Drivers of a large car need to set the steering wheel's reach and height from a switch, and the setting must hold with the current off. We need the upper steering column: an electrically adjustable one that carries the wheel, passes the driver's torque to the car's intermediate shaft, and gives way forward in a frontal crash. It sits in the cabin behind the dashboard, from −20 to 70 °C. It must not rattle.

The car fixes these interfaces:
- Cross beam: four M8 bolts, 160 mm apart lengthwise and 170 mm across.
- Wheel: 64 teeth of module 0.4, a cone and a central M18 x 1.5 bolt.
- Intermediate shaft: a joint with 33 teeth of module 0.5, a cone and an M8 bolt. Its neck is 26 mm across, and the shaft itself telescopes.
- A switch module hooks on behind the wheel. A light footwell cover hangs by two hooks beside the joint, 10 N each.
- Some markets add a steering lock, whose bolt enters from below.
- The car supplies the controller. Each drive ends in a four-way plug.

We cast, press, turn and mould car parts. Our presses cannot coin deep grooves, and we cannot swage tube.

| Need | Target |
|---|---|
| Yearly volume | 25,000 |
| Reach travel | at least 45 mm |
| Height travel at the shaft's end, at any reach | at least 35 mm |
| Speed at the wheel | 8 to 15 mm/s |
| Supply | 12 V, at most 6 A per drive |
| Steering torque without damage | 200 N m |
| Forced turning against the lock | gives way at 100 to 200 N m |
| Load on the shaft's end | 600 N up, down or forward; 300 N sideways |
| Crash travel | at least 60 mm, at 1.5 to 5 kN |
| Length, wheel drawn in | 450 mm at most |
| Width; height through the whole tilt, both without wiring | 230 mm; 160 mm at most |
| Mass without wheel | 7 kg at most |

**Design reasoning**

Sizes are in mm. x runs forward along the shaft from the lower bearing's rear face; z is up from the shaft's axis.

## What the wheel does to the column

The worst ordinary case is 600 N at the shaft's end with the wheel drawn right out, at x = −333. The crash case is a few kilonewtons along the shaft. Steering torque passes through the shafts and reaches the jacket only when forced against the lock.

## Three motions, kept apart

**1. A separate carriage takes the crash travel.** The jacket could instead collapse into its housing. But with the wheel already drawn in, that needs 60 mm more housing, and 395 + 60 = 455 mm breaks the length limit. Breakaway capsules at the car's bolts would leave the column unguided once they let go. So a fixed bracket carries a sliding carriage. The carriage holds a tilting housing, and the jacket slides in that.

**2. The tilt pivots lie near the joint, at x = 25, z = 19.** The shaft's end swings from 1° up to 6.75° down. With the wheel drawn in, the lever is 308 mm and the travel about 41 mm; drawn out it is about 48 mm. The joint's end, 61 mm ahead of the pivots, moves only about 8 mm.

**3. The frame pieces are die-cast aluminium.** The bracket weighs about 0.5 kg. In steel with the same walls it would weigh 0.5 × 7.85 / 2.74 = 1.4 kg, which uses up nearly all the mass in hand.

## Setting and holding the wheel

**4. Both drives use Tr10 x 2 screws.** The lead angle is atan(2 / (π × 9)) = 4°, so a greased thread holds without current. A 3 mm lead gives 6.4°, more than the friction angle of about 5.9° at a coefficient of 0.1, and the wheel could creep.

**5. The height screw stands upright, 157 mm behind the pivots.** A lengthwise screw with a bell crank adds two pins. At 0.08 mm of play each and a lever of 358/157, they add about 0.36 mm at the wheel. The nut's pins turn in two acetal blocks that slide in the carriage, so the screw cannot bind. The blocks have 0.08 mm of play on the pins and as much in their slots, because acetal takes up about 0.06 in the slot at 70 °C. A second, sprung nut takes up the thread's play.

**6. The motors follow from the speed.** Reach: 300 rpm × 2 mm = 10 mm/s. Height: 150 rpm × 2 mm × 308/157 = 9.8 mm/s drawn in, and 11.4 drawn out. At 1.2 N m the height screw pushes 1.2 / (0.0045 × 0.23) = about 1.2 kN, even at a friction of 0.15.

**7. The jacket runs on its bevelled top corners.** Two sprung pads push it up into acetal gibs with 280 N each, which keeps it from rattling up to 280 × (89 + 24) / 279 = about 110 N down at the shaft's end; whether road shocks exceed that has to be worked out. Under 600 N the rear pad sees 600 × 279/89 = 1.9 kN, far beyond its springs. So after 0.05 mm each pad lands on its adjuster's solid rim. Drawn out, 92 mm of bevel still lies on the gibs. Two more pads hold the housing sideways.

## Torque from wheel to joint

**8. Two 42CrMo4 shafts telescope through a toothed tube.** The weakest section is the neck behind the joint's teeth, 15.15 mm with an M8 thread inside. It sees 318 MPa of shear at 200 N m, against a shear yield of about 0.577 × 750 = 430. The upper shaft stays solid, since we cannot swage tube. A PA6 sleeve on the lower shaft's teeth slides in the tube with 0.02 mm of play.

**9. The lock catches a notched ring, not the shaft.** The ring sits on a bought tolerance ring that slips at 120 to 180 N m. It is 36.5 mm across, so it passes through the 37 mm bearing cup with the shaft.

## Giving way in a crash

**10. The carriage lies on acetal shoes, held down by four 690 N clamps.** At an assumed coefficient of 0.2 their friction is 4 × 690 × 2 × 0.2 = 1.1 kN, so a 600 N push alone should not load the two acetal shear pins. With the pins, release is estimated at 2.2 kN.

**11. A steel plate absorbs the energy by tearing.** The carriage pulls a folded tongue, which rips a strip out between two scores. Our dies cannot coin the scores, so they are engraved, leaving 1 mm of the 2 mm sheet. Force with friction is estimated at 3.5 kN. The scores run straight for 15.5 mm and then curve outward over 15 mm, so the fold travels 30.5 mm and the tongue twice that, 61 mm, if the sled shows the tear reaching their ends within 5 kN. Scores 1 mm shorter would give only 59 mm.

The front bracket's ears are cut back to suit. The housing would meet deeper ones at about 60 mm, and with the wheel at its lowest the reach motor would pass under longer ones by only 0.1 mm. As they are, the housing runs clear for about 62 mm at every tilt, and the motor passes with 1.4 mm to spare. The ears' necks are still 5 mm wide and see under 30 MPa from the footwell cover's 10 N hooks.

**12. The reach screw lies in the crash path.** It is up to 99 mm long between motor and nut, with a 7.5 mm root. Even as a free cantilever it buckles only at π² × 210,000 × 155 / 198² = 8.2 kN. The motor's output bearings are ordered for 5 kN of thrust.

## Making it at 25,000 a year

- **Bracket, carriage, housing:** die cast in A380, then milled, drilled and tapped. This asks for draft, even walls and no undercuts, so the bracket's rails stop under its arch.
- **Jacket, floor, fork, base plate, front bracket:** stamped sheet, with bend radii of at least one thickness in the bent pieces.
- **Tear plate:** stamped in soft DC01, then scored.
- **Shafts:** turned, hobbed, hardened and ground; teeth need run-out for the hob.
- **Toothed tube:** sawn and broached.
- **Bearing cup:** turned from tube, welded in, then bored in one pass.
- **Lead screws and special screws:** headed and rolled.
- **Height nut, lock ring, clamp buttons:** sintered.
- **Reach nut:** turned from brass bar, as it carries the crash load.
- **Gibs, pads, shoes, blocks, shear pins, sprung nut, guard:** moulded. The glide sleeve is moulded over the lower shaft's teeth and hobbed to size.
- **Bought:** gearmotors with Hall sensors and suppressed brushes, sealed bearings, springs, rings, bushes, standard screws, wiring.

## Order of assembly

1. Weld cup, floor and fork to the jacket, bore the cup, then plate the whole with the bore masked.
2. Build up the upper shaft with bearings, lock ring and tube; stake the tube. Push it into the cup from the wheel's end, then fit wave spring and snap ring.
3. Lay gibs and jacket in the upturned housing, screw on the base plate and set the two lower pads.
4. Fit the lower shaft, reach nut, reach screw, motor and guard.
5. Fit shoes and clamps in the carriage. Join it to the housing with the pivot screws, and fit the stop pin and the fixed side pad.
6. Slide the carriage into the bracket, press in the shear pins, screw on the tear plate and set the clamps. Set the sprung side pad last, because the clamps move the cheeks.
7. Fit the height nut, stop screw, height screw and motor, then the front bracket and wiring. Run both drives to their ends.

## Check against the brief

| Target | Verdict |
|---|---|
| 25,000 a year | not shown: the processes suit it, but cycle times, above all the engraving's, have to be worked out |
| Reach 45 mm | met: 50 |
| Height travel 35 mm | met: 41 at the least |
| 8 to 15 mm/s | met at rated motor speed: 9.8 to 11.4 |
| 12 V, 6 A | met while running: 4 A and 3 A rated; open at a stall, which draws more: the buyer must say whether the car's controller limits it to 6 A, or the drives need a limiter |
| 200 N m | met by the shafts: 318 MPa against about 430; not shown for the PA6 sleeve, whose flanks see 200,000 / (18 × 9 × 1.4 × 34) = 26 MPa and must be checked at 70 °C |
| Lock gives way at 100 to 200 N m | to be tested; rated 120 to 180 |
| 600 N and 300 N | to be tested; under 600 N up the rear clamps give 0.1 mm before they go solid, and the castings' sharpest edges may yield slightly, so they need larger radii and a sum that shows them sound |
| Crash travel 60 mm | to be tested on a sled; 2 × 30.5 = 61 if the tear reaches the scores' ends within 5 kN |
| Crash force 1.5 to 5 kN | to be tested on a sled; estimated 2.2 to release, then 3.5 |
| Length 450 mm | met: about 398 at the most |
| Width 230, height 160 mm | met: 201 and about 144, without wiring |
| 7 kg | to be weighed; estimated 6.0 |
| No rattle | **missed: about 0.4 mm of height play can open at the shaft's end** |
| −20 to 70 °C | to be tested; the nut's blocks keep 0.02 to 0.04 mm of play by nominal size, less tolerances and swelling, still to be worked out |
| Holds with the current off | to be tested under vibration; 4° of lead against 5.9° of friction |
| Car's interfaces | bolts, teeth, threads and plugs met as drawn; switch module, footwell cover and lock to be tried on the column |

Weak spots that stay open:
- The glide sleeve must be sized to its tube.
- The lock ring's notch roots are highly stressed: work out the stress at 180 N m, enlarge their 0.8 mm radius if need be, then do a wrench test.
- The motors' thrust rating needs the supplier's word, and both height stops need a stall test.

One more has to go. The model that follows still has it, and it may not remain when the model is released:

- About 0.4 mm of height play remains at the shaft's end; the wheel's weight keeps it closed, but a bump or a pull on the wheel can open it. Add a spring between carriage and housing that presses the same way as the weight; its force has to be worked out from the road's shocks and a driver's usual pull, and it takes some of the height screw's 1.2 kN.

design.py (build123d, millimetres) builds the pieces and their assembly, and ends with product, the parts list, where each made piece names the folder of its shop programs. Its other words: bodies: what moves as one, the first standing still; joins: how the copies of a body hold; joints: a tree, each at 0 in the pose drawn; holds_by: the pair that keeps a setting, or hand, or load; stops: copies that meet at the end of a range; loops: pins that close a linkage; couples: gears, screws, belts and cables; cables: drawn only; order: each copy with the way it comes from, and how far; show: about six seconds of the product at work; stands: false if it is held, hung or bolted down; mounted: what a wall, door or bench holds; part_of: the larger machine; carries: the load of its use; yearly: how many are made in a year; spec: the ratings, loads, sizes and flows of such a product. Part 1 of 3:

FILE: design.py
"""Electrically adjustable steering column. The column's pieces are drawn about the shaft's axis, which is x; the wheel sits at -x."""
from functools import cache
from math import acos, cos, degrees, pi, radians, sin, tan

from build123d import *

AXIS = 72  # the shaft above the floor
DRAFT = 1.5
PITCH = {5: 0.8, 6: 1, 8: 1.25, 10: 2, 18: 1.5, 20: 1}
SIDES = (-1, 1)
SCREW_HOLE, SCREW_DEPTH = 5.5, 10  # for the M5 pan screws

# Adjustment
REACH = (-42, 8)
TILT = (-6.75, 1)
PIVOT = (25, 19)  # x, z
STOP_PIN, STOP_D, STOP_SLOT, STOP_LENGTH = (-131, -12), 8, 8.7, 32  # x, z; it carries the housing until the height screw is in
STOP_FLANGE, STOP_HEX, STOP_SHANK, STOP_SINK = (11.8, 1), (10, 1.5), 6, 5.8  # the M5 stop screw in the height screw's tip, and its hole's countersink
NUT_RECESS = (12.4, 3.5)  # in the height nut's top: the stop screw's flange lands here when the wheel is lowest
HEIGHT_NUT = (-132, -45.5, -19)
REACH_NUT = (-6, -12, -55)
NUT_D, NUT_LENGTH = 16, 24  # the reach nut
NUT_SIZE = NUT_D - 0.06
NUT_BODY, TRUNNION_D, TRUNNIONS = (16, 12, 14), 10, (7, 10.5)  # the height nut, and its inner and outer pin's length
BLOCK, BLOCK_SHIFT, BLOCK_SLOT_R = (16, 14, 7.5), (-1.4, 4.1), 4  # the pins turn in two blocks, which slide in the carriage
BLOCK_PLAY = 0.08  # on the pins and in the slots: the acetal takes 0.04 of it at -20 C and 0.06 at 70 C
PRELOAD_T, PRELOAD_LIP, NUT_SPRING = 4.5, (2, 6), (10.3, 14, 0.3, 2.5)  # a second nut, sprung against the first, takes up the thread's play
LEAD_D, LEAD = 10, 2  # Tr10 x 2, greased, self-locking at 4 degrees
HUB_D, HUB_LENGTH, HUB_FLATS, COLLAR, TAIL = 16, 20, 7, (14, 3), 11
WORM_OFFSET, REACH_FACE = 14, 51

# Slides, all greased. An adjuster is screwed in until its rim meets its pad, then turned back 18 degrees: the springs set the drag, the rim bears the load
ADJUSTER, RECESS_D, ADJUSTER_KEY, BACK_OFF = (20, 11), 14.3, (8, 4.5), 0.05  # M20 x 1
PAD, SPIGOT = (18.5, 2), (10.2, 14.2, 2)  # the pad passes through the adjuster's thread
PAD_DISCS, PAD_SHIM = (7.2, 14, 0.5, 1.8), 0.5  # bore, outside, thickness, and the height of three as fitted
RECESS = SPIGOT[2] + PAD_SHIM + PAD_DISCS[3] - BACK_OFF
PAD_HEAD, PAD_SPOT = 23, 23.5  # the far side pad's screw seats with its head on a spot face, and is the side datum
PAD_X = (-143, -78)  # under the jacket
GUIDE, LAND, LAND_Y = (-98, -6), (26, -19, 19), 30.6  # x and z of the pads beside the housing; their lands' width, lower and upper z

# Crash slide. The carriage lies on two shoes, four sprung buttons hold it down, and two pins shear at about 2.2 kN with the friction
SHOE_T, SHOE_RIB = 2, (2, 3)
BUTTON, BUTTON_STUB, CLAMP_DISCS = (12.5, 2), (6, 1.1), (6.2, 12.5, 0.7, 2.3)  # the stubs stand 0.1 apart and are the stop
SHEAR_PIN, SHEAR_D, SHEAR_LENGTH = (-111, 60), 4, 11  # x, y
SHEAR_NOSE, SHEAR_HOLE = (1.5, 2.2), (SHEAR_D + 0.1, SHEAR_LENGTH + 0.5)  # the tip's size and the cone's length; the bracket's holes
SHEAR_SLOT = (-SHEAR_PIN[1] - 0.5, -SHEAR_PIN[1] + 1.25)  # the far pin's hole is round and locates the carriage; the near one is a slot between these y

# Main bracket
PARTING, FLANGE, MOUNT_TOP = 3, (8.5, 13), 15
RAIL_Y, WALL, WALL_TOP, BRIDGE = 47, (54, 59), 34, (41.5, 45.5)
MOUNT_X, MOUNT_Y, MOUNT_D = (-104, 56), 85, 9  # four M8 bolts to the cross beam
LUG_X, LUG_Y, LUG_TOP = (-69, 15), 90, 6.5
BRACKET_PLAN = [(-133.5, 65, 3), (-107.5, 97.5, 10.5), (-80, 87, 2), (-79.5, 100.5, 10), (-58.5, 100.5, 10), (-58, 83, 5), (4, 83, 5), (4.5, 100.5, 10),
                (25.5, 100.5, 10), (26, 82, 4), (63.5, 100.5, 10.5), (71, 68, 10)]
HOLLOW_PLAN = [(-140, 75), (-121, 75, 3), (-115, 83, 1), (-112, 75, 3), (-95, 75, 3), (-92, 87, 2), (-82, 83, 2), (-80, 78.5, 2), (27, 78.5, 2), (44, 86, 2), (47, 75, 3),
               (78, 75)]
ARCH_X, ARCH_TOP = (-70, -52), 54
WALL_LINE = [(-140, 17), (-119, 17), (-76, WALL_TOP), (11, WALL_TOP), (35, BRIDGE[1]), (80, BRIDGE[1])]
WALL_RIBS = [(-120, 5, 66, 62), (-105, 5, 66, 58), (-84, 5, 73, 52), (-12, 6, 65, 62), (38, 5.5, 74, 60), (66, 7, 68, 59.5)]  # x, width, y at the foot, y at bridge height
LEDGE_X, LEDGE_Y = (-56, -39), (15, 35)
EDGE_X, EDGE_Y = (-29, 5), 59.5  # the tear plate's screws
BOSS_CORES = [(-65.5, 5.5), (-48.5, 5), *[(x, 7.5) for x in EDGE_X], (65.5, 4.8)]  # x, size

# Tear plate and front bracket
SHEET, BEND_R = 2, 2
PLATE_X, PLATE_TOP, PLATE_HALF, PLATE_SLOPE = (-45, 21), 50, 43.5, 60
BRIM_END, BRIM_Y, BRIM_BULGE = 11, 63, 65.5
TONGUE_X, TONGUE_Y, TONGUE_Z, TONGUE = -24.5, 28, 39, (12, 69)
TONGUE_BELLY = (-4.5, 14)  # the head is deeper in its middle, so that the strip tears first
FOLD_X, NECK = -33, 6.5
WINDOW = (12, 22, 36)  # length, inner and outer y
SCORE_Y, SCORE_X, SCORE_R = 7.5, -17.5, 15
SCORE_ANGLE, SCORE_LEFT = 60, 1  # a V, and the sheet left under it; it is engraved, as the shop's dies coin nothing so deep
FRONT_X, FRONT_Y, FRONT_HALF = 62.5, 10.5, 16.5
FRONT_BASE, FRONT_SLOPE, FRONT_ANGLE = (55.5, 71.5), 20, 55
EAR = [(10, 5), (36, 19, 8), (67, 15.5, 5), (68, 4.5, 5), (33, 8.5, 10), (FRONT_SLOPE, 4.5, 1)]  # along the slope, and down from it; in a crash the housing stops short of the rear edge, and the reach motor passes under the tip
EAR_SLOT = ((52, 12), (62, 11), 3.5)
BEAD_AT, BEAD = 12, (5, 3, 1.5)  # along the slope; its top's length, width and height

# Carriage
CHEEK, ROOF, ROOF_X = (32.5, 38), (31.5, 36.5), (-36, 2)
BRACE_X, BRACE_Z = (-70, -55), 32  # a second bridge ties the cheeks near the side pads, under the bracket's arch
ARM_X, ARM_Y, ARM_Z = (-116.5, -6), (49, 53.7), (19, 23.5)
CHEEK_LINE = [(-141, PARTING), (-140, ARM_Z[1], 2), (-114, ARM_Z[1], 30), (-66, ROOF[1], 20), (4, ROOF[1], 5), (12, 30, 5), (35.5, 30, 9), (36.5, PARTING)]
ARM_END, ARM_ROOT = 6, 2  # the walls that close an arm and hold its shoe, and their radius over the rail
WING_X, WING_Y = ((-144.5, -117), (-3, 15)), (73, 67.5)
WING_TOP = FLANGE[0] - 0.4  # the buttons bridge this gap
GUSSETS, GUSSET_T, GUSSET_TOP, GUSSET_R = (7, 16), 4, 20, 1.5  # the rear and the front one's length; their thickness, top and root radius
GUSSET_CORE = (ARM_X[0] + 2, 40.5, 4.5, 13)  # x, y, size and top of the core that thins the metal beside a rear gusset
GIB_SCREWS, GIB_BOSS, POCKET_Z = [(-125, 63.5), (6, 58)], -8, 1  # x, y; the z of their bosses' feet, and of the floor under the buttons
LUG, TIE, TIE_Z = (52.5, 58.5), 3, (-3, -9)  # the stop screw and its spanner pass under the rear tie
NOSE, NOSE_Y = (-137.5, 20, 5), 45  # x, z and size of a spare hole
BUSH, BUSH_SEAT = (12, 14, 7, 20, 1), 37.2  # bore, outside, length, flange and its thickness
PIVOT_SEAT = 28  # the floor of the bore that centres a pivot screw's shoulder
SHOULDER_D = BUSH[0] - 0.04

# Guide housing and base plate
HOUSING_X, HOUSING_Z, HOUSING_HALF, HOUSING_WALL = (-158, 36), (-36, 29.5), 31, 4
HEAD_END, DECK_END, DECK_HALF, CELL, OPENING = -121, 6, 20.5, 29.5, 17.8
SIDE_SCREW, SIDE_HEAD, SIDE_SEAT = (-151, 22), (9.5, 11.5), 29
BOSS_X, BOSS_D, BOSS_BORE, BOSS_RING = (-2, 10.5), 41, 28.5, (29.7, 33.2, 1.2)  # the lower bearing's boss, its shoulder and its snap ring
LOWER_SEAT = BOSS_X[0] + 2
BASE_X, BASE_Y, BASE_T = (-151, -60, 28), 34.5, 5
BASE_Z = HOUSING_Z[0] - BASE_T
BASE_PLAN = [(-159.5, 41, 5), (-159.5, -41, 5), (-155, -53, 6), (-140, -60, 8), (-128, -60, 8), (-104, -50, 4), (-104, -41, 3), (40, -41, 5), (40, 41, 5)]
MOTOR_EARS, MOTOR_EAR, MOTOR_FOOT = [(-114.5, -45), (-149.5, -46)], 5, 6
GIB, GIB_X = (143, 10, 3), -146  # between a cast stop and the bearing's boss
GUARD_X, GUARD_Y, GUARD_T, GUARD_HALF = 14, 23, 2, 29.5
GUARD_FLAP, GUARD_GROOVE = (10.5, 17.5), (1.2, 0.5)  # x and y of a groove, its width and the skin over it: the flap tears out in a crash

# Jacket
JACKET_X, JACKET_HALF, BEVEL, JACKET_Z = (-229, 8), 24.5, 10.5, -30.5
JACKET_NOSE = [(JACKET_X[0], 10), (-234, -14), (-242, -14, 2), (-242, JACKET_Z, 4)]
JACKET_STEP = (-12, 9)  # x, z: the top ends here, and the walls pass beside the lower bearing
JACKET_HOLE, JACKET_SLOTS, JACKET_SLOT = (-218, 5), [(-235.5, -21.5), (-202, -23)], (6, 3.5)
TAB_X, TAB, TAB_GAP, TAB_WINDOW = -171.5, (7.5, 20.5, 19), 2.5, 10.5  # width, y of its tips and of its notch; the window's reach down the bevel
TAB_DROP = 3.2  # a tab goes round the jacket's upper bend and is then bent back level, a little under the top
CLAW, CLAW_SLOT = (7, 9), (3, 1.2, 2.2)  # the slot's distance from the jacket's end, half length and width
FLOOR_X, FLOOR_HALF, FLOOR_T = -192, 26, 3
FLOOR_Z = JACKET_Z - FLOOR_T
FORK, FORK_Z, FORK_SLOT = (28, 24), -69.5, (NUT_D + 0.15, 1.5)  # the slot's width, and its play each way
FORK_HOLE = 4  # locates the fork in its die and welding jig
CUP_D, CUP_BORE, CUP_X, CUP_WALL = 45, 33, (-241, -152), 3  # the last: its shoulder, and the land before its snap ring
CUP_RING, WAVE, LOCK_HOLE = (33.6, 38.2, 1.5), (31, 36.8, 1.2), 12

# Shafts
BEARING, MIDDLE_BEARING, LOWER_BEARING = (25, 37, 7), (20, 37, 9), (20, 32, 7)  # 6805, 6904 and 6804
K5, STOCK = 0.01, 0.15  # on the ground journals, and what is left for grinding
SHAFT_X, SHAFT_D, BODY_D = (-291, -116), 30, 21.8
RING_LAND = (24.8, 3.5)  # its size, and its end behind the first bearing
SERRATION, SERRATION_LENGTH = (0.4, 64), 11  # module and teeth, for the steering wheel
WHEEL_THREAD, INDEX = 28, (11, 1.5, 0.8)  # its depth; radius, size and depth of the dimple that marks straight ahead
RING_GROOVE, LOWER_GROOVE = (23.9, 1.3), (19, 1.3)  # DIN 471
CENTRE = 4.5  # depth of the centre holes
SPLINE, SPLINE_D, FLANK = (1, 18), 19.8, 25  # its tips pass through the middle bearing
TUBE_X, TUBE_D = (-137, -22), 25
STAKE_X, STAKE_WIDTH, STAKE_DEPTH = -124, 4, 0.5  # a band of the tube is staked all round into a groove across the upper shaft's teeth
TUBE_TIGHT, SLEEVE_PLAY = 0.03, 0.02  # on the pitch circle: the tube on the upper shaft, the greased sleeve in the tube, to which it is sized
SLEEVE_X, SLEEVE_END, CORE_SHIFT, CORE_THIN = (-105, -65), 3, -0.3, 0.3  # the steel teeth under the sleeve are shorter, lower and thinner
LOWER_BODY_D = LOWER_BEARING[0] - 0.2  # the bearing passes over it
HOB_INDEX = (14, 4, 4)  # x, size and depth of a hole in line with a tooth: the steel teeth and the sleeve's are both timed from it
LOWER_X, STEM_D, LOWER_COLLAR = (-106, 86), 14.8, (23.5, 4)
OUTPUT, OUTPUT_THREAD = (0.5, 33), 16  # teeth, a cone and a central M8 bolt take the joint's yoke, whose neck of 26 reaches in between the ears
LOCK_X, LOCK, LOCK_NOTCH = -224.5, (36.5, 26), (7, 4, 0.8)  # a notch's width, depth and root radius; the ring passes through the cup, and the car's lock enters from below
SLIP_RING, SLIP_GRIP = (20.6, 22, 22), 0.1  # the tolerance ring under the lock ring, and how far it is drawn into both

EDGE_SCREWS = [(x, s * EDGE_Y, WALL_TOP) for x in EDGE_X for s in SIDES]
TONGUE_SCREWS = [(TONGUE_X, s * TONGUE_Y, TONGUE_Z) for s in SIDES]
FRONT_SCREWS = [(FRONT_X, s * FRONT_Y, BRIDGE[1]) for s in SIDES]
GUARD_SCREWS = [(GUARD_X, s * GUARD_Y, HOUSING_Z[1]) for s in SIDES]
GIB_HOLES = [(x, s * y, GIB_BOSS) for x, y in GIB_SCREWS for s in SIDES]
SHEAR_PINS = [(SHEAR_PIN[0], s * SHEAR_PIN[1], PARTING) for s in SIDES]
SIDE_HOLES, RUN_OUT = ((PIVOT, 8, BUSH[0], PIVOT_SEAT), (SIDE_SCREW, 5, 10, SIDE_SEAT)), 1.5  # place, thread, counterbore and its floor
UP = (Align.CENTER, Align.CENTER, Align.MIN)
ALONG = Rot(0, 90, 0)  # lays a round piece's z along the column


def shape(points):
    """A face through corner points; a third number is that corner's radius."""
    with BuildSketch() as s:
        Polygon(*[p[:2] for p in points], align=None)
        for x, y, r in (p for p in points if len(p) > 2):
            fillet(s.vertices().sort_by_distance((x, y, 0))[0], r)
    return s.sketch


def plan(half):
    return shape(half + [(x, -y, *r) for x, y, *r in half[::-1]])


def section(half):
    return shape(half + [(-y, *rest) for y, *rest in half[::-1]])


def oblong(xs, ys, r=0):
    return shape([(xs[i], ys[j], *[r] * bool(r)) for i, j in ((0, 0), (1, 0), (1, 1), (0, 1))])


def disc(x, y, d):
    return Pos(x, y) * Face(Wire.make_circle(d / 2))


def slot(a, b, width):
    with BuildSketch() as s:
        SlotCenterPoint((Vector(a) + Vector(b)) / 2, b, width)
    return s.sketch


def along_x(face, x0, x1):
    return Solid.extrude(Plane.YZ.offset(x0) * face.face(), (x1 - x0, 0, 0))


def along_y(face, y0=-120, y1=120):
    return Solid.extrude(Plane.XZ.offset(-y0) * face.face(), (0, y1 - y0, 0))


def along_z(face, z0, z1):
    return Solid.extrude(Pos(0, 0, z0) * face.face(), (0, 0, z1 - z0))


def facing(side, x, y, z):
    """A place on the near (-1) or far (1) side, with its z pointing outward."""
    return Location((x, side * y, z), (-90 * side, 0, 0))


def drafted(face, z0, z1, angle=DRAFT, r=0):
    """A face extruded from z0 to z1, narrowing on its way; r rounds its far end."""
    start = Plane((0, 0, z0), z_dir=(0, 0, z1 - z0))
    with BuildPart() as p:
        add(along_z(face, z0, z1))
        draft([f for f in p.faces() if abs(f.normal_at().Z) < 0.1], start, angle)
        if r:
            fillet(p.faces().sort_by(Axis(start.origin, start.z_dir))[-1].edges(), r)
    return p.part


def lean(height):
    return height * tan(radians(DRAFT))


def pair(part):
    """A feature and its image across the column's middle."""
    return [part, part.mirror(Plane.XZ)]


def spun(points):
    """A round body about z from (radius, z) corners."""
    with BuildPart() as p:
        with BuildSketch(Plane.XZ):
            add(shape(points))
        revolve(axis=Axis.Z)
    return p.part


def ring(bore, outside, thick):
    return spun([(bore / 2, 0), (outside / 2, 0), (outside / 2, thick), (bore / 2, thick)])


def tapped(d, depth):
    """A blind tapped hole, going down from z = 0."""
    r, deep = (d - PITCH[d]) / 2, depth + 3 * PITCH[d]
    return spun([(0, 0), (d / 2, 0), (d / 2, -depth), (r, -depth), (r, -deep), (0, -deep - r * tan(radians(20)))])


def drilled(d, depth):
    """A blind hole, going down from z = 0."""
    return spun([(0, 0), (d / 2, 0), (d / 2, -depth), (0, -depth - d / 2 * tan(radians(31)))])


def bent(points, thickness, radius):
    """The section of a bent sheet about its middle line."""
    with BuildSketch() as s:
        with BuildLine():
            FilletPolyline(*points, radius=radius + thickness / 2)
        trace(line_width=thickness)
    return s.sketch


def six_lobe(d):
    with BuildSketch() as s:
        Circle(d / 2)
        with PolarLocations(0.54 * d, 6):
            Circle(0.18 * d, mode=Mode.SUBTRACT)
    return s.sketch


def teeth(module, count, tip=1, root=1.25, play=0, foot=()):
    """The corners of an involute spline; foot holds the radius of those at its root."""
    pitch, angle = module * count / 2, radians(FLANK)
    involute = lambda a: tan(a) - a
    half = lambda r: (pi * module / 2 + play) / (2 * pitch) + involute(angle) - involute(acos(min(pitch * cos(angle) / r, 1)))
    steps = 1 if module < 1 else 4
    radii = [pitch + module * ((root + tip) * (k / steps) ** 1.3 - root) for k in range(steps + 1)]
    tooth = [(r, -half(r)) for r in radii] + [(r, half(r)) for r in radii[::-1]]
    return [(r * cos(a + 2 * pi * k / count), r * sin(a + 2 * pi * k / count), *foot * (r == radii[0])) for k in range(count) for r, a in tooth]


# Main bracket
@cache
def bracket_windows():
    rear = oblong((-150, ARCH_X[0]), (-WALL[0], WALL[0]), 2)
    front = plan([(ARCH_X[1], WALL[0], 2), (35, WALL[0], 2), (35, 39, 3), (41.5, 37, 3)])
    return [drafted(window, FLANGE[0], 60, -DRAFT) for window in (rear, front)]


@cache
def bracket_block():
    return drafted(plan(BRACKET_PLAN), PARTING, 56)


def ledges():
    return pair(drafted(oblong(LEDGE_X, LEDGE_Y, 2), FLANGE[0], PLATE_TOP - SHEET))


@cache
def bracket_room():
    """All that is hollow under the bracket: the flanges' underside and a tunnel under each bridge."""
    roof = PLATE_TOP - SHEET - 4
    with BuildPart() as p:
        add(along_x(section([(WALL[0], FLANGE[0]), (WALL[0] - lean(26.5), 35, 3), (35, roof, 26)]), -90, -10))
        add(along_x(section([(WALL[0], FLANGE[0]), (WALL[0] - lean(BRIDGE[0] - FLANGE[0]), BRIDGE[0], 2)]), 0, 80))
        add(bracket_block(), mode=Mode.INTERSECT)
        add(bracket_windows(), mode=Mode.SUBTRACT)
        add([split(ledge, Plane.XY.offset(roof), Keep.BOTTOM, mode=Mode.PRIVATE) for ledge in ledges()])
        with Locations(*[(FRONT_X, s * FRONT_Y, BRIDGE[0] - 2) for s in SIDES]):
            Cone(4.5, 5, 4, mode=Mode.SUBTRACT)
        add(drafted(plan(HOLLOW_PLAN), PARTING, FLANGE[0], 5, 1))
        for x, d in BOSS_CORES:
            add(pair(drafted(disc(x, EDGE_Y + 0.5, d), PARTING, 19, 3, 1)))
    return p.part

@cache
def bracket_casting():
    with BuildPart() as p:
        add(along_x(section([(WALL[1] + 11.5, PARTING), (WALL[1] + 11, FLANGE[1]), (WALL[1], FLANGE[1], 11), (WALL[1] - lean(40), FLANGE[1] + 40)]), -140, 80))
        for x, width, foot, top in WALL_RIBS:
            rib = drafted(oblong((x - width / 2 - 0.7, x + width / 2 + 0.7), (-80, 80)), FLANGE[0], 50) & along_x(section([(foot, FLANGE[1]), (top, BRIDGE[1])]), -140, 80)
            add(rib.fillet(2, [e for e in rib.edges() if e.bounding_box().size.Z > 1]))
        add(along_y(shape([(-140, 0), *WALL_LINE, (80, 0)])), mode=Mode.INTERSECT)
        for xs, half in ((ARCH_X, [(58, 20), (57.5, 38, 5), (36, PLATE_TOP - SHEET, 30)]),
                         ((ARCH_X[0], -61.5), [(66.5, FLANGE[1]), (61.5, 45, 8), (40, ARCH_TOP, 40)]),
                         ((-59, ARCH_X[1]), [(58, 20), (57.5, 41, 4), (36, ARCH_TOP - 2, 30)])):
            arch = drafted(oblong(xs, (-80, 80)), FLANGE[0], 56) & along_x(section(half), -80, -40)
            add(arch.fillet(1.5, [e for e in arch.edges() if e.bounding_box().size.X < 2 and e.center().Z > half[0][1] + 1]))
        for x, foot, top in [(-48.5, 5, 3.2), *[(x, 7.5, 5.7) for x in EDGE_X]]:
            with Locations(*[(x, s * EDGE_Y, FLANGE[0]) for s in SIDES]):
                Cone(foot, top, WALL_TOP - FLANGE[0], align=UP)
        add(bracket_block(), mode=Mode.INTERSECT)
        add(drafted(plan(BRACKET_PLAN), PARTING, FLANGE[1], r=1.5))
        rails = pair(along_x(shape([(RAIL_Y, 0), (70, 0), (70, FLANGE[1]), (RAIL_Y + 0.5, FLANGE[1], 1)]), -160, 80))
        add([window - rails for window in bracket_windows()], mode=Mode.SUBTRACT)
        add(ledges())
        # the posts behind the carriage's arms
        add(pair(drafted(shape([(-130, 51, 1), (-117, 51, 1), (-117, 59, 1), (-125, 59, 1), (-125, 54.5, 1), (-130, 54.5, 1)]), FLANGE[0], 23)))
        for x in LUG_X:
            add(pair(drafted(oblong((x - 7, x + 7), (82, 104), 3), LUG_TOP, 16, -5)), mode=Mode.SUBTRACT)
            add(pair(drafted(oblong((x - 11.5, x + 11.5), (LUG_Y, 110)), LUG_TOP, 16, -5)), mode=Mode.SUBTRACT)
            add(pair(drafted(disc(x, LUG_Y, 6), LUG_TOP, PARTING, 3)), mode=Mode.SUBTRACT)
        for x, longer in zip(MOUNT_X, (0, 2)):
            with Locations(*[(x, s * MOUNT_Y, FLANGE[1]) for s in SIDES]):
                Cone(9.8, 9.3, 2 * (MOUNT_TOP - FLANGE[1]))
            hole = slot((x - longer / 2, MOUNT_Y), (x + longer / 2, MOUNT_Y), MOUNT_D) if longer else disc(x, MOUNT_Y, MOUNT_D)
            add(pair(drafted(hole, PARTING, MOUNT_TOP, -2)), mode=Mode.SUBTRACT)
        add(bracket_room(), mode=Mode.SUBTRACT)
    return p.part


def make_main_bracket():
    with BuildPart() as p:
        add(bracket_casting())
        with Locations(*EDGE_SCREWS):
            add(tapped(5, SCREW_DEPTH), mode=Mode.SUBTRACT)
        with Locations(*FRONT_SCREWS):
            Hole(2.5, 9)
        for hole in (disc(*SHEAR_PIN, SHEAR_HOLE[0]), slot(*[(SHEAR_PIN[0], y) for y in SHEAR_SLOT], SHEAR_HOLE[0])):
            add(along_z(hole, PARTING, PARTING + SHEAR_HOLE[1]), mode=Mode.SUBTRACT)
    return p.part


# Carriage
def carriage_arms():
    return pair(drafted(oblong(ARM_X, (CHEEK[0] + 1, ARM_Y[1])), PARTING, ARM_Z[1], r=1.2))


@cache
def carriage_room():
    """All that is hollow under the carriage: between its cheeks, under its arms and over the height screw."""
    over_rail = along_x(shape([(RAIL_Y - 0.7, PARTING), (60, PARTING), (60, FLANGE[1] + SHOE_T), (RAIL_Y - 0.3, FLANGE[1] + SHOE_T, ARM_ROOT)]), -150, 45)
    under_arm = drafted(oblong((ARM_X[0] + ARM_END, ARM_X[1] - ARM_END), (CHEEK[1], ARM_Y[0]), 2), PARTING, ARM_Z[0], r=1.2)
    bridges = [corner for (x0, x1), z in ((BRACE_X, BRACE_Z), (ROOF_X, ROOF[0])) for corner in ((x0 - 0.4, 40), (x0, z, 1), (x1, z, 1), (x1 + 0.4, 40))]
    with BuildPart() as p:
        add(along_x(section([(CHEEK[0] + lean(37), PARTING - 37), (CHEEK[0] - lean(37), PARTING + 37)]), -150, 45))
        add(along_y(shape([(-149, -34), (-147, 40), *bridges, (42, 40), (44, -34)])), mode=Mode.INTERSECT)
        add(pair(drafted(disc(TONGUE_X, TONGUE_Y, 12), ROOF[0], TONGUE_Z - 8.5, 5)), mode=Mode.SUBTRACT)
        add(pair(carriage_arms()[0] & (over_rail + under_arm)))
        add(drafted(slot(*[(HEIGHT_NUT[0] + s * 0.6, HEIGHT_NUT[1]) for s in SIDES], 13.6), PARTING, PARTING + 6.5, 2.5))
        add(pair(drafted(disc(*GUSSET_CORE[:3]), PARTING, GUSSET_CORE[3], 3, 1)))
    return p.part


def button_pockets():
    return [drafted(disc(x, y, BUTTON[0] + 0.1), POCKET_Z, WING_TOP + 1, -2.5) for x, y, _ in GIB_HOLES]


def landing(x, r):
    """A rounded corner of the carriage's lower edge, on which the base plate lands when the wheel is highest."""
    a = radians(TILT[1])
    return x, PIVOT[1] + (HOUSING_Z[0] - PIVOT[1]) / cos(a) + (PIVOT[0] - x) * tan(a), r


def gusset(x, way, length):
    """A web and a sloping rib that tie a wing to the arm's end wall at x. The rib's root radius runs out at the rail's edge."""
    outer, inner, high = RAIL_Y - GUSSET_R, RAIL_Y - GUSSET_R - GUSSET_T, GUSSET_TOP - WING_TOP
    side = shape([(x - way, PARTING), (x + way * length, PARTING), (x + way * length, WING_TOP), (x - way, GUSSET_TOP)])
    across = shape([(CHEEK[0] + 1, PARTING), (RAIL_Y + 0.3, PARTING), (RAIL_Y + 0.15, WING_TOP), (outer, WING_TOP, GUSSET_R), (outer - lean(high), GUSSET_TOP),
                    (inner + lean(high), GUSSET_TOP), (inner, WING_TOP, 1), (CHEEK[0] + 1, WING_TOP)])
    return along_y(side) & along_x(across, -150, 45)


@cache
def carriage_casting():
    rear = WING_X[0]
    with BuildPart() as p:
        add(along_x(section([(CHEEK[1], PARTING), (CHEEK[1] - lean(37), PARTING + 37)]), -150, 45))
        cove = section([(46, ARM_Z[0]), (46, ARM_Z[1]), (CHEEK[1] - 0.7, ARM_Z[1], 7), (CHEEK[1] - 1, 40)])
        add(along_x(cove, -150, 45) & drafted(oblong(ARM_X, (-60, 60)), PARTING, 40))
        add(along_y(shape(CHEEK_LINE)), mode=Mode.INTERSECT)
        add(carriage_arms())
        add(pair(drafted(shape([(NOSE[0], 30), (NOSE[0], 39.5), (ARM_X[0], 39.5, 6), (ARM_X[0], RAIL_Y), (ARM_X[0] + 3, RAIL_Y), (ARM_X[0] + 3, 30)]), PARTING, ARM_Z[1])))
        for xs, reach in zip(WING_X, WING_Y):
            add(pair(drafted(shape([(xs[0], 30), (xs[1] + 3, 30), (xs[1] + 3, 46), (xs[1], 46), (xs[1], reach, 3), (xs[0], reach, 6)]), PARTING, WING_TOP)))
        for x, s, length in zip(ARM_X, SIDES, GUSSETS):
            add(pair(gusset(x, s, length)))
        add(pair(drafted(oblong((rear[1] - 8, SHEAR_PIN[0] + 5), (SHEAR_PIN[1] - 5, WING_Y[0]), 3), PARTING, WING_TOP)))  # for the shear pin
        nose = drafted(oblong((NOSE[0] - 4.7, NOSE[0] + 4.7), (30, NOSE_Y), 1), PARTING, 26)
        add(pair(nose & along_y(slot((NOSE[0], -10), NOSE[:2], 10))))
        add(pair(drafted(disc(TONGUE_X, TONGUE_Y, 13), ROOF[0], TONGUE_Z, 5)))
        add(pair(drafted(disc(MOUNT_X[0], 47.5, 6), ARM_Z[1], ARM_Z[1] - 2.5, 10)), mode=Mode.SUBTRACT)
        # skirts, lugs for the height nut and the stop pin, ribs that tie them, and bosses for the gib screws
        skirt = shape([(rear[0], PARTING), landing(rear[0] + lean(35), 7), landing(-114, 20), (-86, -21, 10), (-78, -6, 8), (14, -6, 8), (23, PARTING)])
        add(along_y(skirt) & along_x(section([(CHEEK[1], PARTING), (CHEEK[1] - lean(25), PARTING - 37)]), -150, 45))
        lug = shape([(rear[0], PARTING), landing(rear[0] + lean(35), 6), landing(rear[1] - lean(35), 6), (rear[1], PARTING)])
        add(pair(along_y(lug) & drafted(oblong((-150, -110), LUG), PARTING, -34)))
        for xs, z in zip(((rear[0], rear[0] + TIE), (rear[1] - TIE, rear[1])), TIE_Z):
            add(pair(drafted(oblong(xs, (CHEEK[1] - 2, LUG[0] + 2)), PARTING, z)))
        for x, y in GIB_SCREWS:
            add(pair(drafted(disc(x, y, 17.5), PARTING, POCKET_Z - 3, 3)) + pair(drafted(disc(x, y, 15), PARTING, GIB_BOSS, 3)))
        x, y = GIB_SCREWS[1]
        add(pair(drafted(oblong((x - 2.7, x + 2.7), (CHEEK[1] - 2, y)), PARTING, GIB_BOSS + 2)))
        add([carriage_room(), *button_pockets()], mode=Mode.SUBTRACT)
    return p.part


def block_slot():
    x, _, z = HEIGHT_NUT
    return (x - BLOCK[0] / 2 + BLOCK_SHIFT[0], x + BLOCK[0] / 2 + BLOCK_SHIFT[1]), (z - BLOCK[1] / 2, z + BLOCK[1] / 2)


def make_carriage():
    with BuildPart() as p:
        add(carriage_casting())
        add([along_y(disc(*PIVOT, BUSH[1])), *pair(along_y(disc(*PIVOT, BUSH[3] + 1), BUSH_SEAT, 45))], mode=Mode.SUBTRACT)
        add(along_y(disc(*NOSE)), mode=Mode.SUBTRACT)
        add(along_y(oblong(*block_slot(), BLOCK_SLOT_R), -70, 0), mode=Mode.SUBTRACT)
        add([along_y(disc(*GUIDE, ADJUSTER[0]), -45, 45), along_y(disc(*GUIDE, PAD_SPOT), BUSH_SEAT, 45)], mode=Mode.SUBTRACT)
        add(along_y(disc(*STOP_PIN, STOP_D), 0, 70), mode=Mode.SUBTRACT)
        with Locations(*TONGUE_SCREWS):
            Hole(2.5, SCREW_DEPTH)
        with Locations(*GIB_HOLES):
            Hole(4, POCKET_Z - GIB_BOSS + 1)
        with Locations(*SHEAR_PINS):
            Hole(SHEAR_D / 2, 6)
    return p.part


SHOE_X, SHOE_Y = (ARM_X[0] + ARM_END + 0.5, ARM_X[1] - ARM_END - 0.5), (CHEEK[1] + 0.35, ARM_Y[1] - 0.4)
SHOE_EDGE, SHOE_LEG = RAIL_Y + 0.3, ARM_Y[0] - 0.35  # the outer faces of its lower and upper rib


def make_slide_shoe():
    """It lies between rail and arm, centred on x = 0. The lower rib runs along the rail's edge, the upper one sticks in the arm."""
    (width, high), half = SHOE_RIB, (SHOE_X[1] - SHOE_X[0]) / 2
    with BuildPart() as p:
        add(drafted(oblong((-half, half), SHOE_Y, 2), 0, SHOE_T))
        add(drafted(oblong((-half - ARM_END, half + ARM_END), (ARM_Y[0], SHOE_Y[1]), 1), 0, SHOE_T))  # the arm's end walls stand on this strip
        add(drafted(oblong((2 - half, half - 2), (SHOE_EDGE - width, SHOE_EDGE), 0.5), 0, -high))
        add(drafted(oblong((2 - half, half - 2), (SHOE_LEG - width, SHOE_LEG), 0.5), SHOE_T, SHOE_T + high))
    return p.part


def make_clamp_button():
    (d, thick), (stub, high) = BUTTON, BUTTON_STUB
    return spun([(0, 0), (d / 2, 0), (d / 2, thick), (stub / 2, thick), (stub / 2, thick + high), (0, thick + high)])


def make_shear_pin():
    """Its lower half is pressed into the carriage's wing."""
    r = SHEAR_D / 2 + 0.04
    return spun([(0, 0), (r, 0), (r, SHEAR_LENGTH - SHEAR_NOSE[1]), (SHEAR_NOSE[0] / 2, SHEAR_LENGTH), (0, SHEAR_LENGTH)])


# Guide housing
@cache
def housing_block():
    return drafted(oblong(HOUSING_X, (-HOUSING_HALF, HOUSING_HALF), 2.5), HOUSING_Z[0], HOUSING_Z[1] + 3)


@cache
def housing_room():
    """The channel for the jacket, open at the top between the pivots."""
    low, roof, side = HOUSING_Z[0], JACKET_HALF + 1, HOUSING_HALF - HOUSING_WALL
    seat = 2 * JACKET_HALF - BEVEL + GIB[2] * 2 ** 0.5  # y + z on the gibs' seat
    knee, step = side - lean(53), seat - 2.8
    with BuildPart() as p:
        add(along_x(section([(side, low), (knee, seat - knee, 1), (seat - roof, roof, 1)]), -170, 50))
        add(pair(along_x(shape([(10, step - 10), (30, step - 30), (30, step - 10)]), -170, GIB_X - 0.2)), mode=Mode.SUBTRACT)  # the gibs' rear stops
        add(drafted(oblong((BOSS_X[1] - 2, 50), (-OPENING, OPENING), 2), 10, 40))
        boss = section([(BOSS_D / 2 - lean(BOSS_D / 2), -BOSS_D / 2, BOSS_D / 2 - 1), (BOSS_D / 2 + lean(33), 33)])
        add(along_x(boss, -10, 20) & drafted(oblong((BOSS_X[0] - lean(33), BOSS_X[1] + lean(33)), (-25, 25)), 33, -25), mode=Mode.SUBTRACT)
        add(housing_block(), mode=Mode.INTERSECT)
        add(pair(drafted(oblong((PIVOT[0] - 7, PIVOT[0] + 7), (OPENING + 0.2, 30), 2), 26, PIVOT[1] - 7)), mode=Mode.SUBTRACT)
    return p.part


@cache
def housing_casting():
    low, top = HOUSING_Z
    nodes = [HEAD_END - 1.5 + CELL * k for k in range(-1, 5)]
    with BuildSketch() as pockets:
        add(oblong((nodes[0] - 1.5, nodes[-1] - 1), (2 - DECK_HALF, DECK_HALF - 2)))
        for x0, x1 in zip(nodes, nodes[1:]):
            for a, b in (((x0, -DECK_HALF), (x1, DECK_HALF)), ((x0, DECK_HALF), (x1, -DECK_HALF)), ((x1, -DECK_HALF), (x1, DECK_HALF))):
                add(slot(a, b, 2.6), mode=Mode.SUBTRACT)
        add([disc(SIDE_SCREW[0], s * DECK_HALF, 13) for s in SIDES], mode=Mode.SUBTRACT)
        fillet(pockets.vertices(), 1)
    with BuildPart() as p:
        add(split(housing_block(), Plane.XY.offset(top), Keep.BOTTOM, mode=Mode.PRIVATE))
        bevel = along_x(shape([(DECK_HALF - 5, top + 5), (DECK_HALF + 15, top - 15), (DECK_HALF + 15, top + 5)]), -170, 50)
        add(pair(bevel & drafted(oblong((HEAD_END, DECK_END - 1), (DECK_HALF - 4, 45), 3), top + 1, 10, 5)), mode=Mode.SUBTRACT)
        add([drafted(pocket, top, top - 2, 10, 0.5) for pocket in pockets.faces()], mode=Mode.SUBTRACT)
        add(pair(drafted(disc(SIDE_SCREW[0], DECK_HALF + 0.5, 6.5), top, top - 2.5, 5)), mode=Mode.SUBTRACT)
        add(pair(drafted(oblong((-141, -131), (26, 35), 1), top, top - 7, 5)), mode=Mode.SUBTRACT)
        for x in BASE_X:
            add(pair(drafted(shape([(x - 6, 28), (x + 6, 28), (x + 6, BASE_Y + 6, 5.9), (x - 6, BASE_Y + 6, 5.9)]), low, low + 12, 2)))
        well = drafted(oblong((BOSS_X[0] + 2.5, BOSS_X[1] - 2.5), (2 - BOSS_D / 2, BOSS_D / 2 - 2), 2), top, 12, 3, 1)  # cores out the bearing's boss
        add(well - along_x(disc(0, 0, BOSS_D - 2), -10, 20), mode=Mode.SUBTRACT)
        # raised lands for the side pads, and ribs up to the pivots
        for x, width, foot, end in ((GUIDE[0], LAND[0], LAND_Y + 1, LAND[2]), (PIVOT[0], 17.5, HOUSING_HALF + 0.3, top - 1)):
            add(pair(drafted(oblong((x - width / 2, x + width / 2), (27.5, foot), 1.2), low, end, 0.75)))
        add(housing_room(), mode=Mode.SUBTRACT)
    return p.part


def stop_arc():
    """The ends and the middle of the stop slot's centre line. The pin meets the slot's ends at the ends of the tilt."""
    arm = Vector(STOP_PIN) - Vector(PIVOT)
    short = degrees((STOP_SLOT - STOP_D) / 2 / arm.length)
    return [tuple(arm.rotate(Axis.Z, angle) + Vector(PIVOT))[:2] for angle in (TILT[0] + short, sum(TILT) / 2, TILT[1] - short)]


def make_guide_housing():
    with BuildPart() as p:
        add(housing_casting())
        for (x, z), d, seat, y in SIDE_HOLES:
            for size, floor in ((d, 15), (d + 0.5, y - RUN_OUT), (seat, y)):
                add(pair(along_y(disc(x, z, size), floor, 40)), mode=Mode.SUBTRACT)
        add(pair(along_y(oblong((GUIDE[0] - LAND[0], GUIDE[0] + LAND[0]), (LAND[1], LAND[2] + 1)), LAND_Y, 40)), mode=Mode.SUBTRACT)
        front = LOWER_SEAT + LOWER_BEARING[2]
        for size, x0, x1 in ((BOSS_BORE, BOSS_X[0] - 2, front), (LOWER_BEARING[1], LOWER_SEAT, BOSS_X[1] + 2), (BOSS_RING[1], front, front + BOSS_RING[2] + 0.1)):
            add(along_x(disc(0, 0, size), x0, x1), mode=Mode.SUBTRACT)
        with BuildSketch(Plane.XZ.offset(-JACKET_HALF)):
            with BuildLine() as swing:
                ThreePointArc(*stop_arc())
            SlotArc(swing.wire(), STOP_SLOT)
        extrude(amount=-10, mode=Mode.SUBTRACT)
        with Locations(*[(x, s * BASE_Y, HOUSING_Z[0]) for x in BASE_X for s in SIDES]):
            Hole(3, 13)
        with Locations(*GUARD_SCREWS):
            Hole(2.5, 15)
    return p.part


def base_slot():
    """The fork's way; its ends stop the reach."""
    x, y = REACH_NUT[:2]
    return (x - FORK[0] / 2 + REACH[0], x + FORK[0] / 2 + REACH[1]), (y - FORK[1] / 2 - 2, y + FORK[1] / 2 + 2)


BASE_HOLES = [*[(x, s * BASE_Y, 6.6) for x in BASE_X for s in SIDES], (*HEIGHT_NUT[:2], COLLAR[0] + 2)]


def make_base_plate():
    with BuildPart() as p:
        with BuildSketch(Plane.XY.offset(BASE_Z)):
            add(shape(BASE_PLAN))
            add(oblong(*base_slot(), 2), mode=Mode.SUBTRACT)
            add([disc(*hole) for hole in BASE_HOLES] + [disc(*ear, 5) for ear in MOTOR_EARS] + [disc(x, 0, ADJUSTER[0]) for x in PAD_X], mode=Mode.SUBTRACT)
        extrude(amount=BASE_T)
    return p.part


def make_gib():
    with BuildPart() as p:
        with BuildSketch():
            RectangleRounded(*GIB[:2], 0.5)
        extrude(amount=GIB[2])
    return p.part


def make_pressure_pad():
    (d, thick), (bore, outside, length) = PAD, SPIGOT
    end = -thick - length
    return spun([(0, 0), (d / 2, 0), (d / 2, -thick), (outside / 2, -thick), (outside / 2 - lean(length), end), (bore / 2 + lean(length), end), (bore / 2, -thick, 0.5), (0, -thick)])


def adjuster_profile(under=0):
    """Its rim lies on z = 0."""
    r, length, edge = ADJUSTER[0] / 2 - under, ADJUSTER[1], 0.6 - under
    return [(0, -RECESS), (RECESS_D / 2, -RECESS), (RECESS_D / 2, 0), (r - edge, 0), (r, -edge), (r, edge - length), (r - edge, -length), (0, -length)]


PAD_SHANK = BUSH_SEAT - LAND_Y - PAD[1]

def pad_screw_profile(under=0):
    """An adjuster's rim and thread, then a neck and the head."""
    neck, run_out = ADJUSTER[0] / 2 - 0.65 * PITCH[20] / 2, PITCH[20] - PAD_SHANK
    thread = [] if under else [(ADJUSTER[0] / 2, run_out), (neck, run_out)]
    return [*adjuster_profile(under)[:5], *thread, (neck, -PAD_SHANK), (PAD_HEAD / 2, -PAD_SHANK), (PAD_HEAD / 2, -ADJUSTER[1], 0.6), (0, -ADJUSTER[1])]


def socket_plug(profile):
    with BuildPart() as p:
        add(spun(profile))
        with BuildSketch(Plane.XY.offset(-ADJUSTER[1])):
            RegularPolygon(ADJUSTER_KEY[0] / 2, 6, major_radius=False)
        extrude(amount=ADJUSTER_KEY[1], mode=Mode.SUBTRACT)
    return p.part


def make_adjuster():
    return socket_plug(adjuster_profile())


def make_pad_screw():
    return socket_plug(pad_screw_profile())


def guard_groove():
    (x, y), (width, skin) = GUARD_FLAP, GUARD_GROOVE
    outer, inner = [oblong((x - s * width / 2, 50), (-y - s * width / 2, y + s * width / 2), 2 + s * width / 2) for s in (1, -1)]
    return along_z(outer - inner, HOUSING_Z[1], HOUSING_Z[1] + GUARD_T - skin)


def make_shaft_guard():
    top = HOUSING_Z[1]
    with BuildPart() as p:
        add(drafted(shape([(3, -GUARD_HALF, 3), (38.5, -GUARD_HALF, 1), (30.5, -4, 10), (30.5, 13, 2), (20.5, 13, 2), (20.5, GUARD_HALF, 3), (3, GUARD_HALF, 3)]), top, top + GUARD_T, 3))
        with Locations(*GUARD_SCREWS):
            Hole(SCREW_HOLE / 2)
        add(guard_groove(), mode=Mode.SUBTRACT)
    return p.part


# Jacket
def make_jacket():
    x0, x1 = JACKET_X
    mid, knee = JACKET_HALF - SHEET / 2, JACKET_HALF - BEVEL - SHEET / 2 * tan(pi / 8)
    middle = [(-mid, JACKET_Z), (-mid, knee), (-knee, mid), (knee, mid), (mid, knee), (mid, JACKET_Z)]
    slope = Plane((0, JACKET_HALF - BEVEL, JACKET_HALF), x_dir=(1, 0, 0), z_dir=(0, 1, 1))  # the far bevel; its y runs down the slope
    across, flat = BEVEL * 2 ** 0.5 / 2, JACKET_HALF - BEVEL - (BEND_R + SHEET) * tan(pi / 8)
    with BuildPart() as p:
        add(along_x(bent(middle, SHEET, BEND_R), -250, x1))
        add(along_y(shape([(x0, 30), *JACKET_NOSE, (x1, JACKET_Z), (x1, JACKET_STEP[1], 3), (*JACKET_STEP, 2), (JACKET_STEP[0], 30)])), mode=Mode.INTERSECT)
        claw = shape([(x0, across - CLAW[1] / 2), (x0, across + CLAW[1] / 2), (x0 - CLAW[0], across + CLAW[1] / 2, 2), (x0 - CLAW[0], across - CLAW[1] / 2, 2)])
        add(pair(slope * along_z(claw, -SHEET, 0)))
        add(pair(slope * along_z(slot(*[(x0 - CLAW_SLOT[0], across + s * CLAW_SLOT[1]) for s in SIDES], CLAW_SLOT[2]), -3, 1)), mode=Mode.SUBTRACT)
        half = TAB[0] / 2 + TAB_GAP
        window = shape([(TAB_X - half, -10), (TAB_X + half, -10), (TAB_X + half, TAB_WINDOW, 1), (TAB_X - half, TAB_WINDOW, 1)])
        add(pair(slope * along_z(window, -5, 1) & along_y(oblong((-250, 0), (0, 30)), flat, 30)), mode=Mode.SUBTRACT)
        crank = bent([(0, mid), (knee, mid), (knee + TAB_DROP, mid - TAB_DROP), (JACKET_HALF, mid - TAB_DROP)], SHEET, BEND_R)
        add(pair(along_x(crank, TAB_X - half, TAB_X + half) & along_z(shape(tab_outline(flat - 1)), 0, 30)))
        add([along_y(oblong((x - JACKET_SLOT[0] / 2, x + JACKET_SLOT[0] / 2), (z - JACKET_SLOT[1] / 2, z + JACKET_SLOT[1] / 2), 1)) for x, z in JACKET_SLOTS], mode=Mode.SUBTRACT)
        with Locations((JACKET_HOLE[0], 0, JACKET_HALF)):
            Hole(JACKET_HOLE[1] / 2, 3)
    return p.part


def tab_outline(root):
    """A forked tab for the switch module, which stands out over the bevel."""
    width, tip, notch = TAB
    return [(TAB_X - width / 2, root), (TAB_X - width / 2, tip + 0.7, 1), (TAB_X, notch - 0.2, 2), (TAB_X + width / 2, tip + 0.7, 1), (TAB_X + width / 2, root)]


def make_jacket_floor():
    return along_z(oblong((FLOOR_X, JACKET_X[1]), (-FLOOR_HALF, FLOOR_HALF), 2), FLOOR_Z, JACKET_Z)


def make_nut_fork():
    x, y, z = REACH_NUT
    x0, x1, mid, half = x - FORK[0] / 2, x + FORK[0] / 2, FLOOR_Z - FLOOR_T / 2, (FORK[1] - FLOOR_T) / 2
    with BuildPart() as p:
        add(along_x(bent([(y - half, FORK_Z), (y - half, mid), (y + half, mid), (y + half, FORK_Z)], FLOOR_T, FLOOR_T), x0, x1))
        add(along_y(shape([(x0, 0), (x0, FORK_Z, 6), (x1, FORK_Z, 6), (x1, 0)])), mode=Mode.INTERSECT)
        add(along_y(slot((x, z - FORK_SLOT[1]), (x, z + FORK_SLOT[1]), FORK_SLOT[0])), mode=Mode.SUBTRACT)  # the nut finds the screw's height
        with Locations((x, y, FLOOR_Z)):
            Hole(FORK_HOLE / 2, FLOOR_T)
    return p.part


CUP_LENGTH = CUP_X[1] - CUP_X[0]
CUP_SEAT = BEARING[1] + 0.02  # one H7 bore for both bearings, in which the outer rings can slide


def make_bearing_cup():
    r, seat, floor = CUP_D / 2, CUP_SEAT / 2, CUP_LENGTH - CUP_WALL
    with BuildPart() as p:
        add(spun([(seat + 0.5, 0), (r - 1, 0), (r, 1), (r, CUP_LENGTH), (CUP_BORE / 2, CUP_LENGTH), (CUP_BORE / 2, floor), (seat, floor), (seat, 0.5)]))
        add(along_z(disc(0, 0, CUP_RING[1]), CUP_WALL, CUP_WALL + CUP_RING[2] + 0.1), mode=Mode.SUBTRACT)
        add(along_x(disc(0, JACKET_HOLE[0] - CUP_X[0], LOCK_HOLE), -CUP_D, CUP_D), mode=Mode.SUBTRACT)  # for the lock's bolt, and the welding jig's pin
    return p.part


# Shafts; each runs along its own z, from the end nearer the wheel
def tips(spline):
    return spline[0] * (spline[1] + 2) / 2


def roots(spline):
    return spline[0] * (spline[1] - 2.5) / 2


BEARING_X = CUP_X[0] + CUP_WALL + CUP_RING[2] + WAVE[2], CUP_X[1] - CUP_WALL - MIDDLE_BEARING[2]  # the wave spring pushes both toward the cup's shoulder
SHAFT_LENGTH, LOWER_LENGTH = SHAFT_X[1] - SHAFT_X[0], LOWER_X[1] - LOWER_X[0]
JOURNALS = [(bore + K5, x - start, x - start + width) for (bore, _, width), x, start in
            ((BEARING, BEARING_X[0], SHAFT_X[0]), (MIDDLE_BEARING, BEARING_X[1], SHAFT_X[0]), (LOWER_BEARING, LOWER_SEAT, LOWER_X[0]))]  # size, from and to
SLIP_Z, SPLINE_Z = LOCK_X + (LOCK[1] - SLIP_RING[2]) / 2 - SHAFT_X[0], TUBE_X[0] - SHAFT_X[0]
WAIST_D, STAKE_Z = 2 * roots(SPLINE) - 0.1, STAKE_X - SHAFT_X[0]
INDEX_AT = (LOWER_BODY_D / 2, 0, HOB_INDEX[0] - LOWER_X[0])
CORE_Z = SLEEVE_X[0] + SLEEVE_END - LOWER_X[0], SLEEVE_X[1] - SLEEVE_END - LOWER_X[0]


def serrated_end(spline, d, cone):
    """Teeth, a neck for the hob's run-out, and the cone on which a hub is drawn tight."""
    tip, neck = tips(spline), roots(spline) - 0.05
    return [(tip - 0.8, 0), (tip, 0.8), (tip, SERRATION_LENGTH), (neck, SERRATION_LENGTH + 2), (neck, SERRATION_LENGTH + 6), (d / 2, SERRATION_LENGTH + 6 + cone)]


def upper_profile(stock=0):
    """It steps down toward the tail, so that nothing is pressed over another seat."""
    (d1, a1, b1), (d2, a2, b2) = JOURNALS[:2]
    first, second, waist, tail = d1 / 2 + stock, d2 / 2 + stock, WAIST_D / 2, SPLINE_D / 2
    land, step = RING_LAND[0] / 2, b1 + RING_LAND[1]
    return [*serrated_end(SERRATION, SHAFT_D, 6), (SHAFT_D / 2, a1 - 2), (14, a1 - 1), (14, a1), (first, a1), (first, b1 + 0.5), (land, b1 + 1), (land, step), (BODY_D / 2, step),
            (BODY_D / 2, a2), (second, a2), (second, b2), (waist, b2 + 5), (waist, SPLINE_Z - 2), (tail, SPLINE_Z + 3), (tail, SHAFT_LENGTH - 1.5), (tail - 1.5, SHAFT_LENGTH)]


def lower_profile(stock=0):
    (d, a, b), (start, end) = JOURNALS[2], CORE_Z
    stem, core, collar, body = STEM_D / 2, tips(SPLINE) + CORE_SHIFT - 0.05, LOWER_COLLAR[0] / 2, LOWER_BODY_D / 2
    output = [(r, LOWER_LENGTH - z) for r, z in serrated_end(OUTPUT, 2 * body, 12)[::-1]]
    return [(stem - 0.5, 0), (stem, 0.5), (stem, start), (core, start + 2.5), (core, end - 5), (stem, end), (stem, a - LOWER_COLLAR[1] - 9), (collar, a - LOWER_COLLAR[1] + 1), (collar, a),
            (d / 2 + stock, a), (d / 2 + stock, b + 0.5), (body, b + 1), *output]


def toothed(spline, z0, z1, shift=0, thin=0):
    """The gaps between a spline's teeth."""
    corners = teeth(*spline, tip=1.1 + shift, root=1.25 - shift, play=2 * shift * spline[0] * tan(radians(FLANK)) - thin, foot=(0.35,) if spline == SPLINE else ())
    return along_z(disc(0, 0, 2 * tips(spline) + 2) - shape(corners), z0, z1)


def centre_hole():
    return spun([(0, 0), (CENTRE * tan(pi / 6), 0), (0, -CENTRE)])


def make_upper_shaft():
    with BuildPart() as p:
        add(spun([(0, 0), *upper_profile(), (0, SHAFT_LENGTH)]))
        add([toothed(SERRATION, 0, SERRATION_LENGTH + 3), toothed(SPLINE, SPLINE_Z - 3, SHAFT_LENGTH)], mode=Mode.SUBTRACT)
        add([Pos(0, 0, JOURNALS[0][2]) * ring(RING_GROOVE[0], SHAFT_D, RING_GROOVE[1]), Pos(0, 0, SLIP_Z) * ring(SLIP_RING[0], SHAFT_D, SLIP_RING[2])], mode=Mode.SUBTRACT)
        add(Pos(0, 0, STAKE_Z) * ring(WAIST_D, SHAFT_D, STAKE_WIDTH), mode=Mode.SUBTRACT)
        add(Rot(180, 0, 0) * tapped(18, WHEEL_THREAD), mode=Mode.SUBTRACT)  # M18 x 1.5 wheel bolt
        add([Location((-INDEX[0], 0, 0), (180, 0, 0)) * drilled(*INDEX[1:]), Pos(0, 0, SHAFT_LENGTH) * centre_hole()], mode=Mode.SUBTRACT)
    return p.part


def tube_teeth():
    return teeth(*SPLINE, tip=0.95, root=0.75, play=-TUBE_TIGHT)


def tube_blank():
    with BuildPart() as p:
        with BuildSketch():
            Circle(TUBE_D / 2)
            add(shape(tube_teeth()), mode=Mode.SUBTRACT)
        extrude(amount=TUBE_X[1] - TUBE_X[0])
    return p.part


def make_shaft_tube():
    """It is pressed on the upper shaft's teeth and staked until its own teeth lie on the groove's floor. It slides on the lower shaft's sleeve."""
    r, z0, z1 = TUBE_D / 2, STAKE_X - TUBE_X[0], STAKE_X + STAKE_WIDTH - TUBE_X[0]
    shrink = WAIST_D / 2 / min(Vector(corner).length for corner in tube_teeth())
    with BuildPart() as p:
        add(tube_blank())
        add(along_z(disc(0, 0, TUBE_D - 2) - shape([(x * shrink, y * shrink) for x, y in tube_teeth()]), z0, z1))
        add(spun([(r, z0), (r - STAKE_DEPTH, z0 + STAKE_DEPTH), (r - STAKE_DEPTH, z1 - STAKE_DEPTH), (r, z1)]), mode=Mode.SUBTRACT)
    return p.part
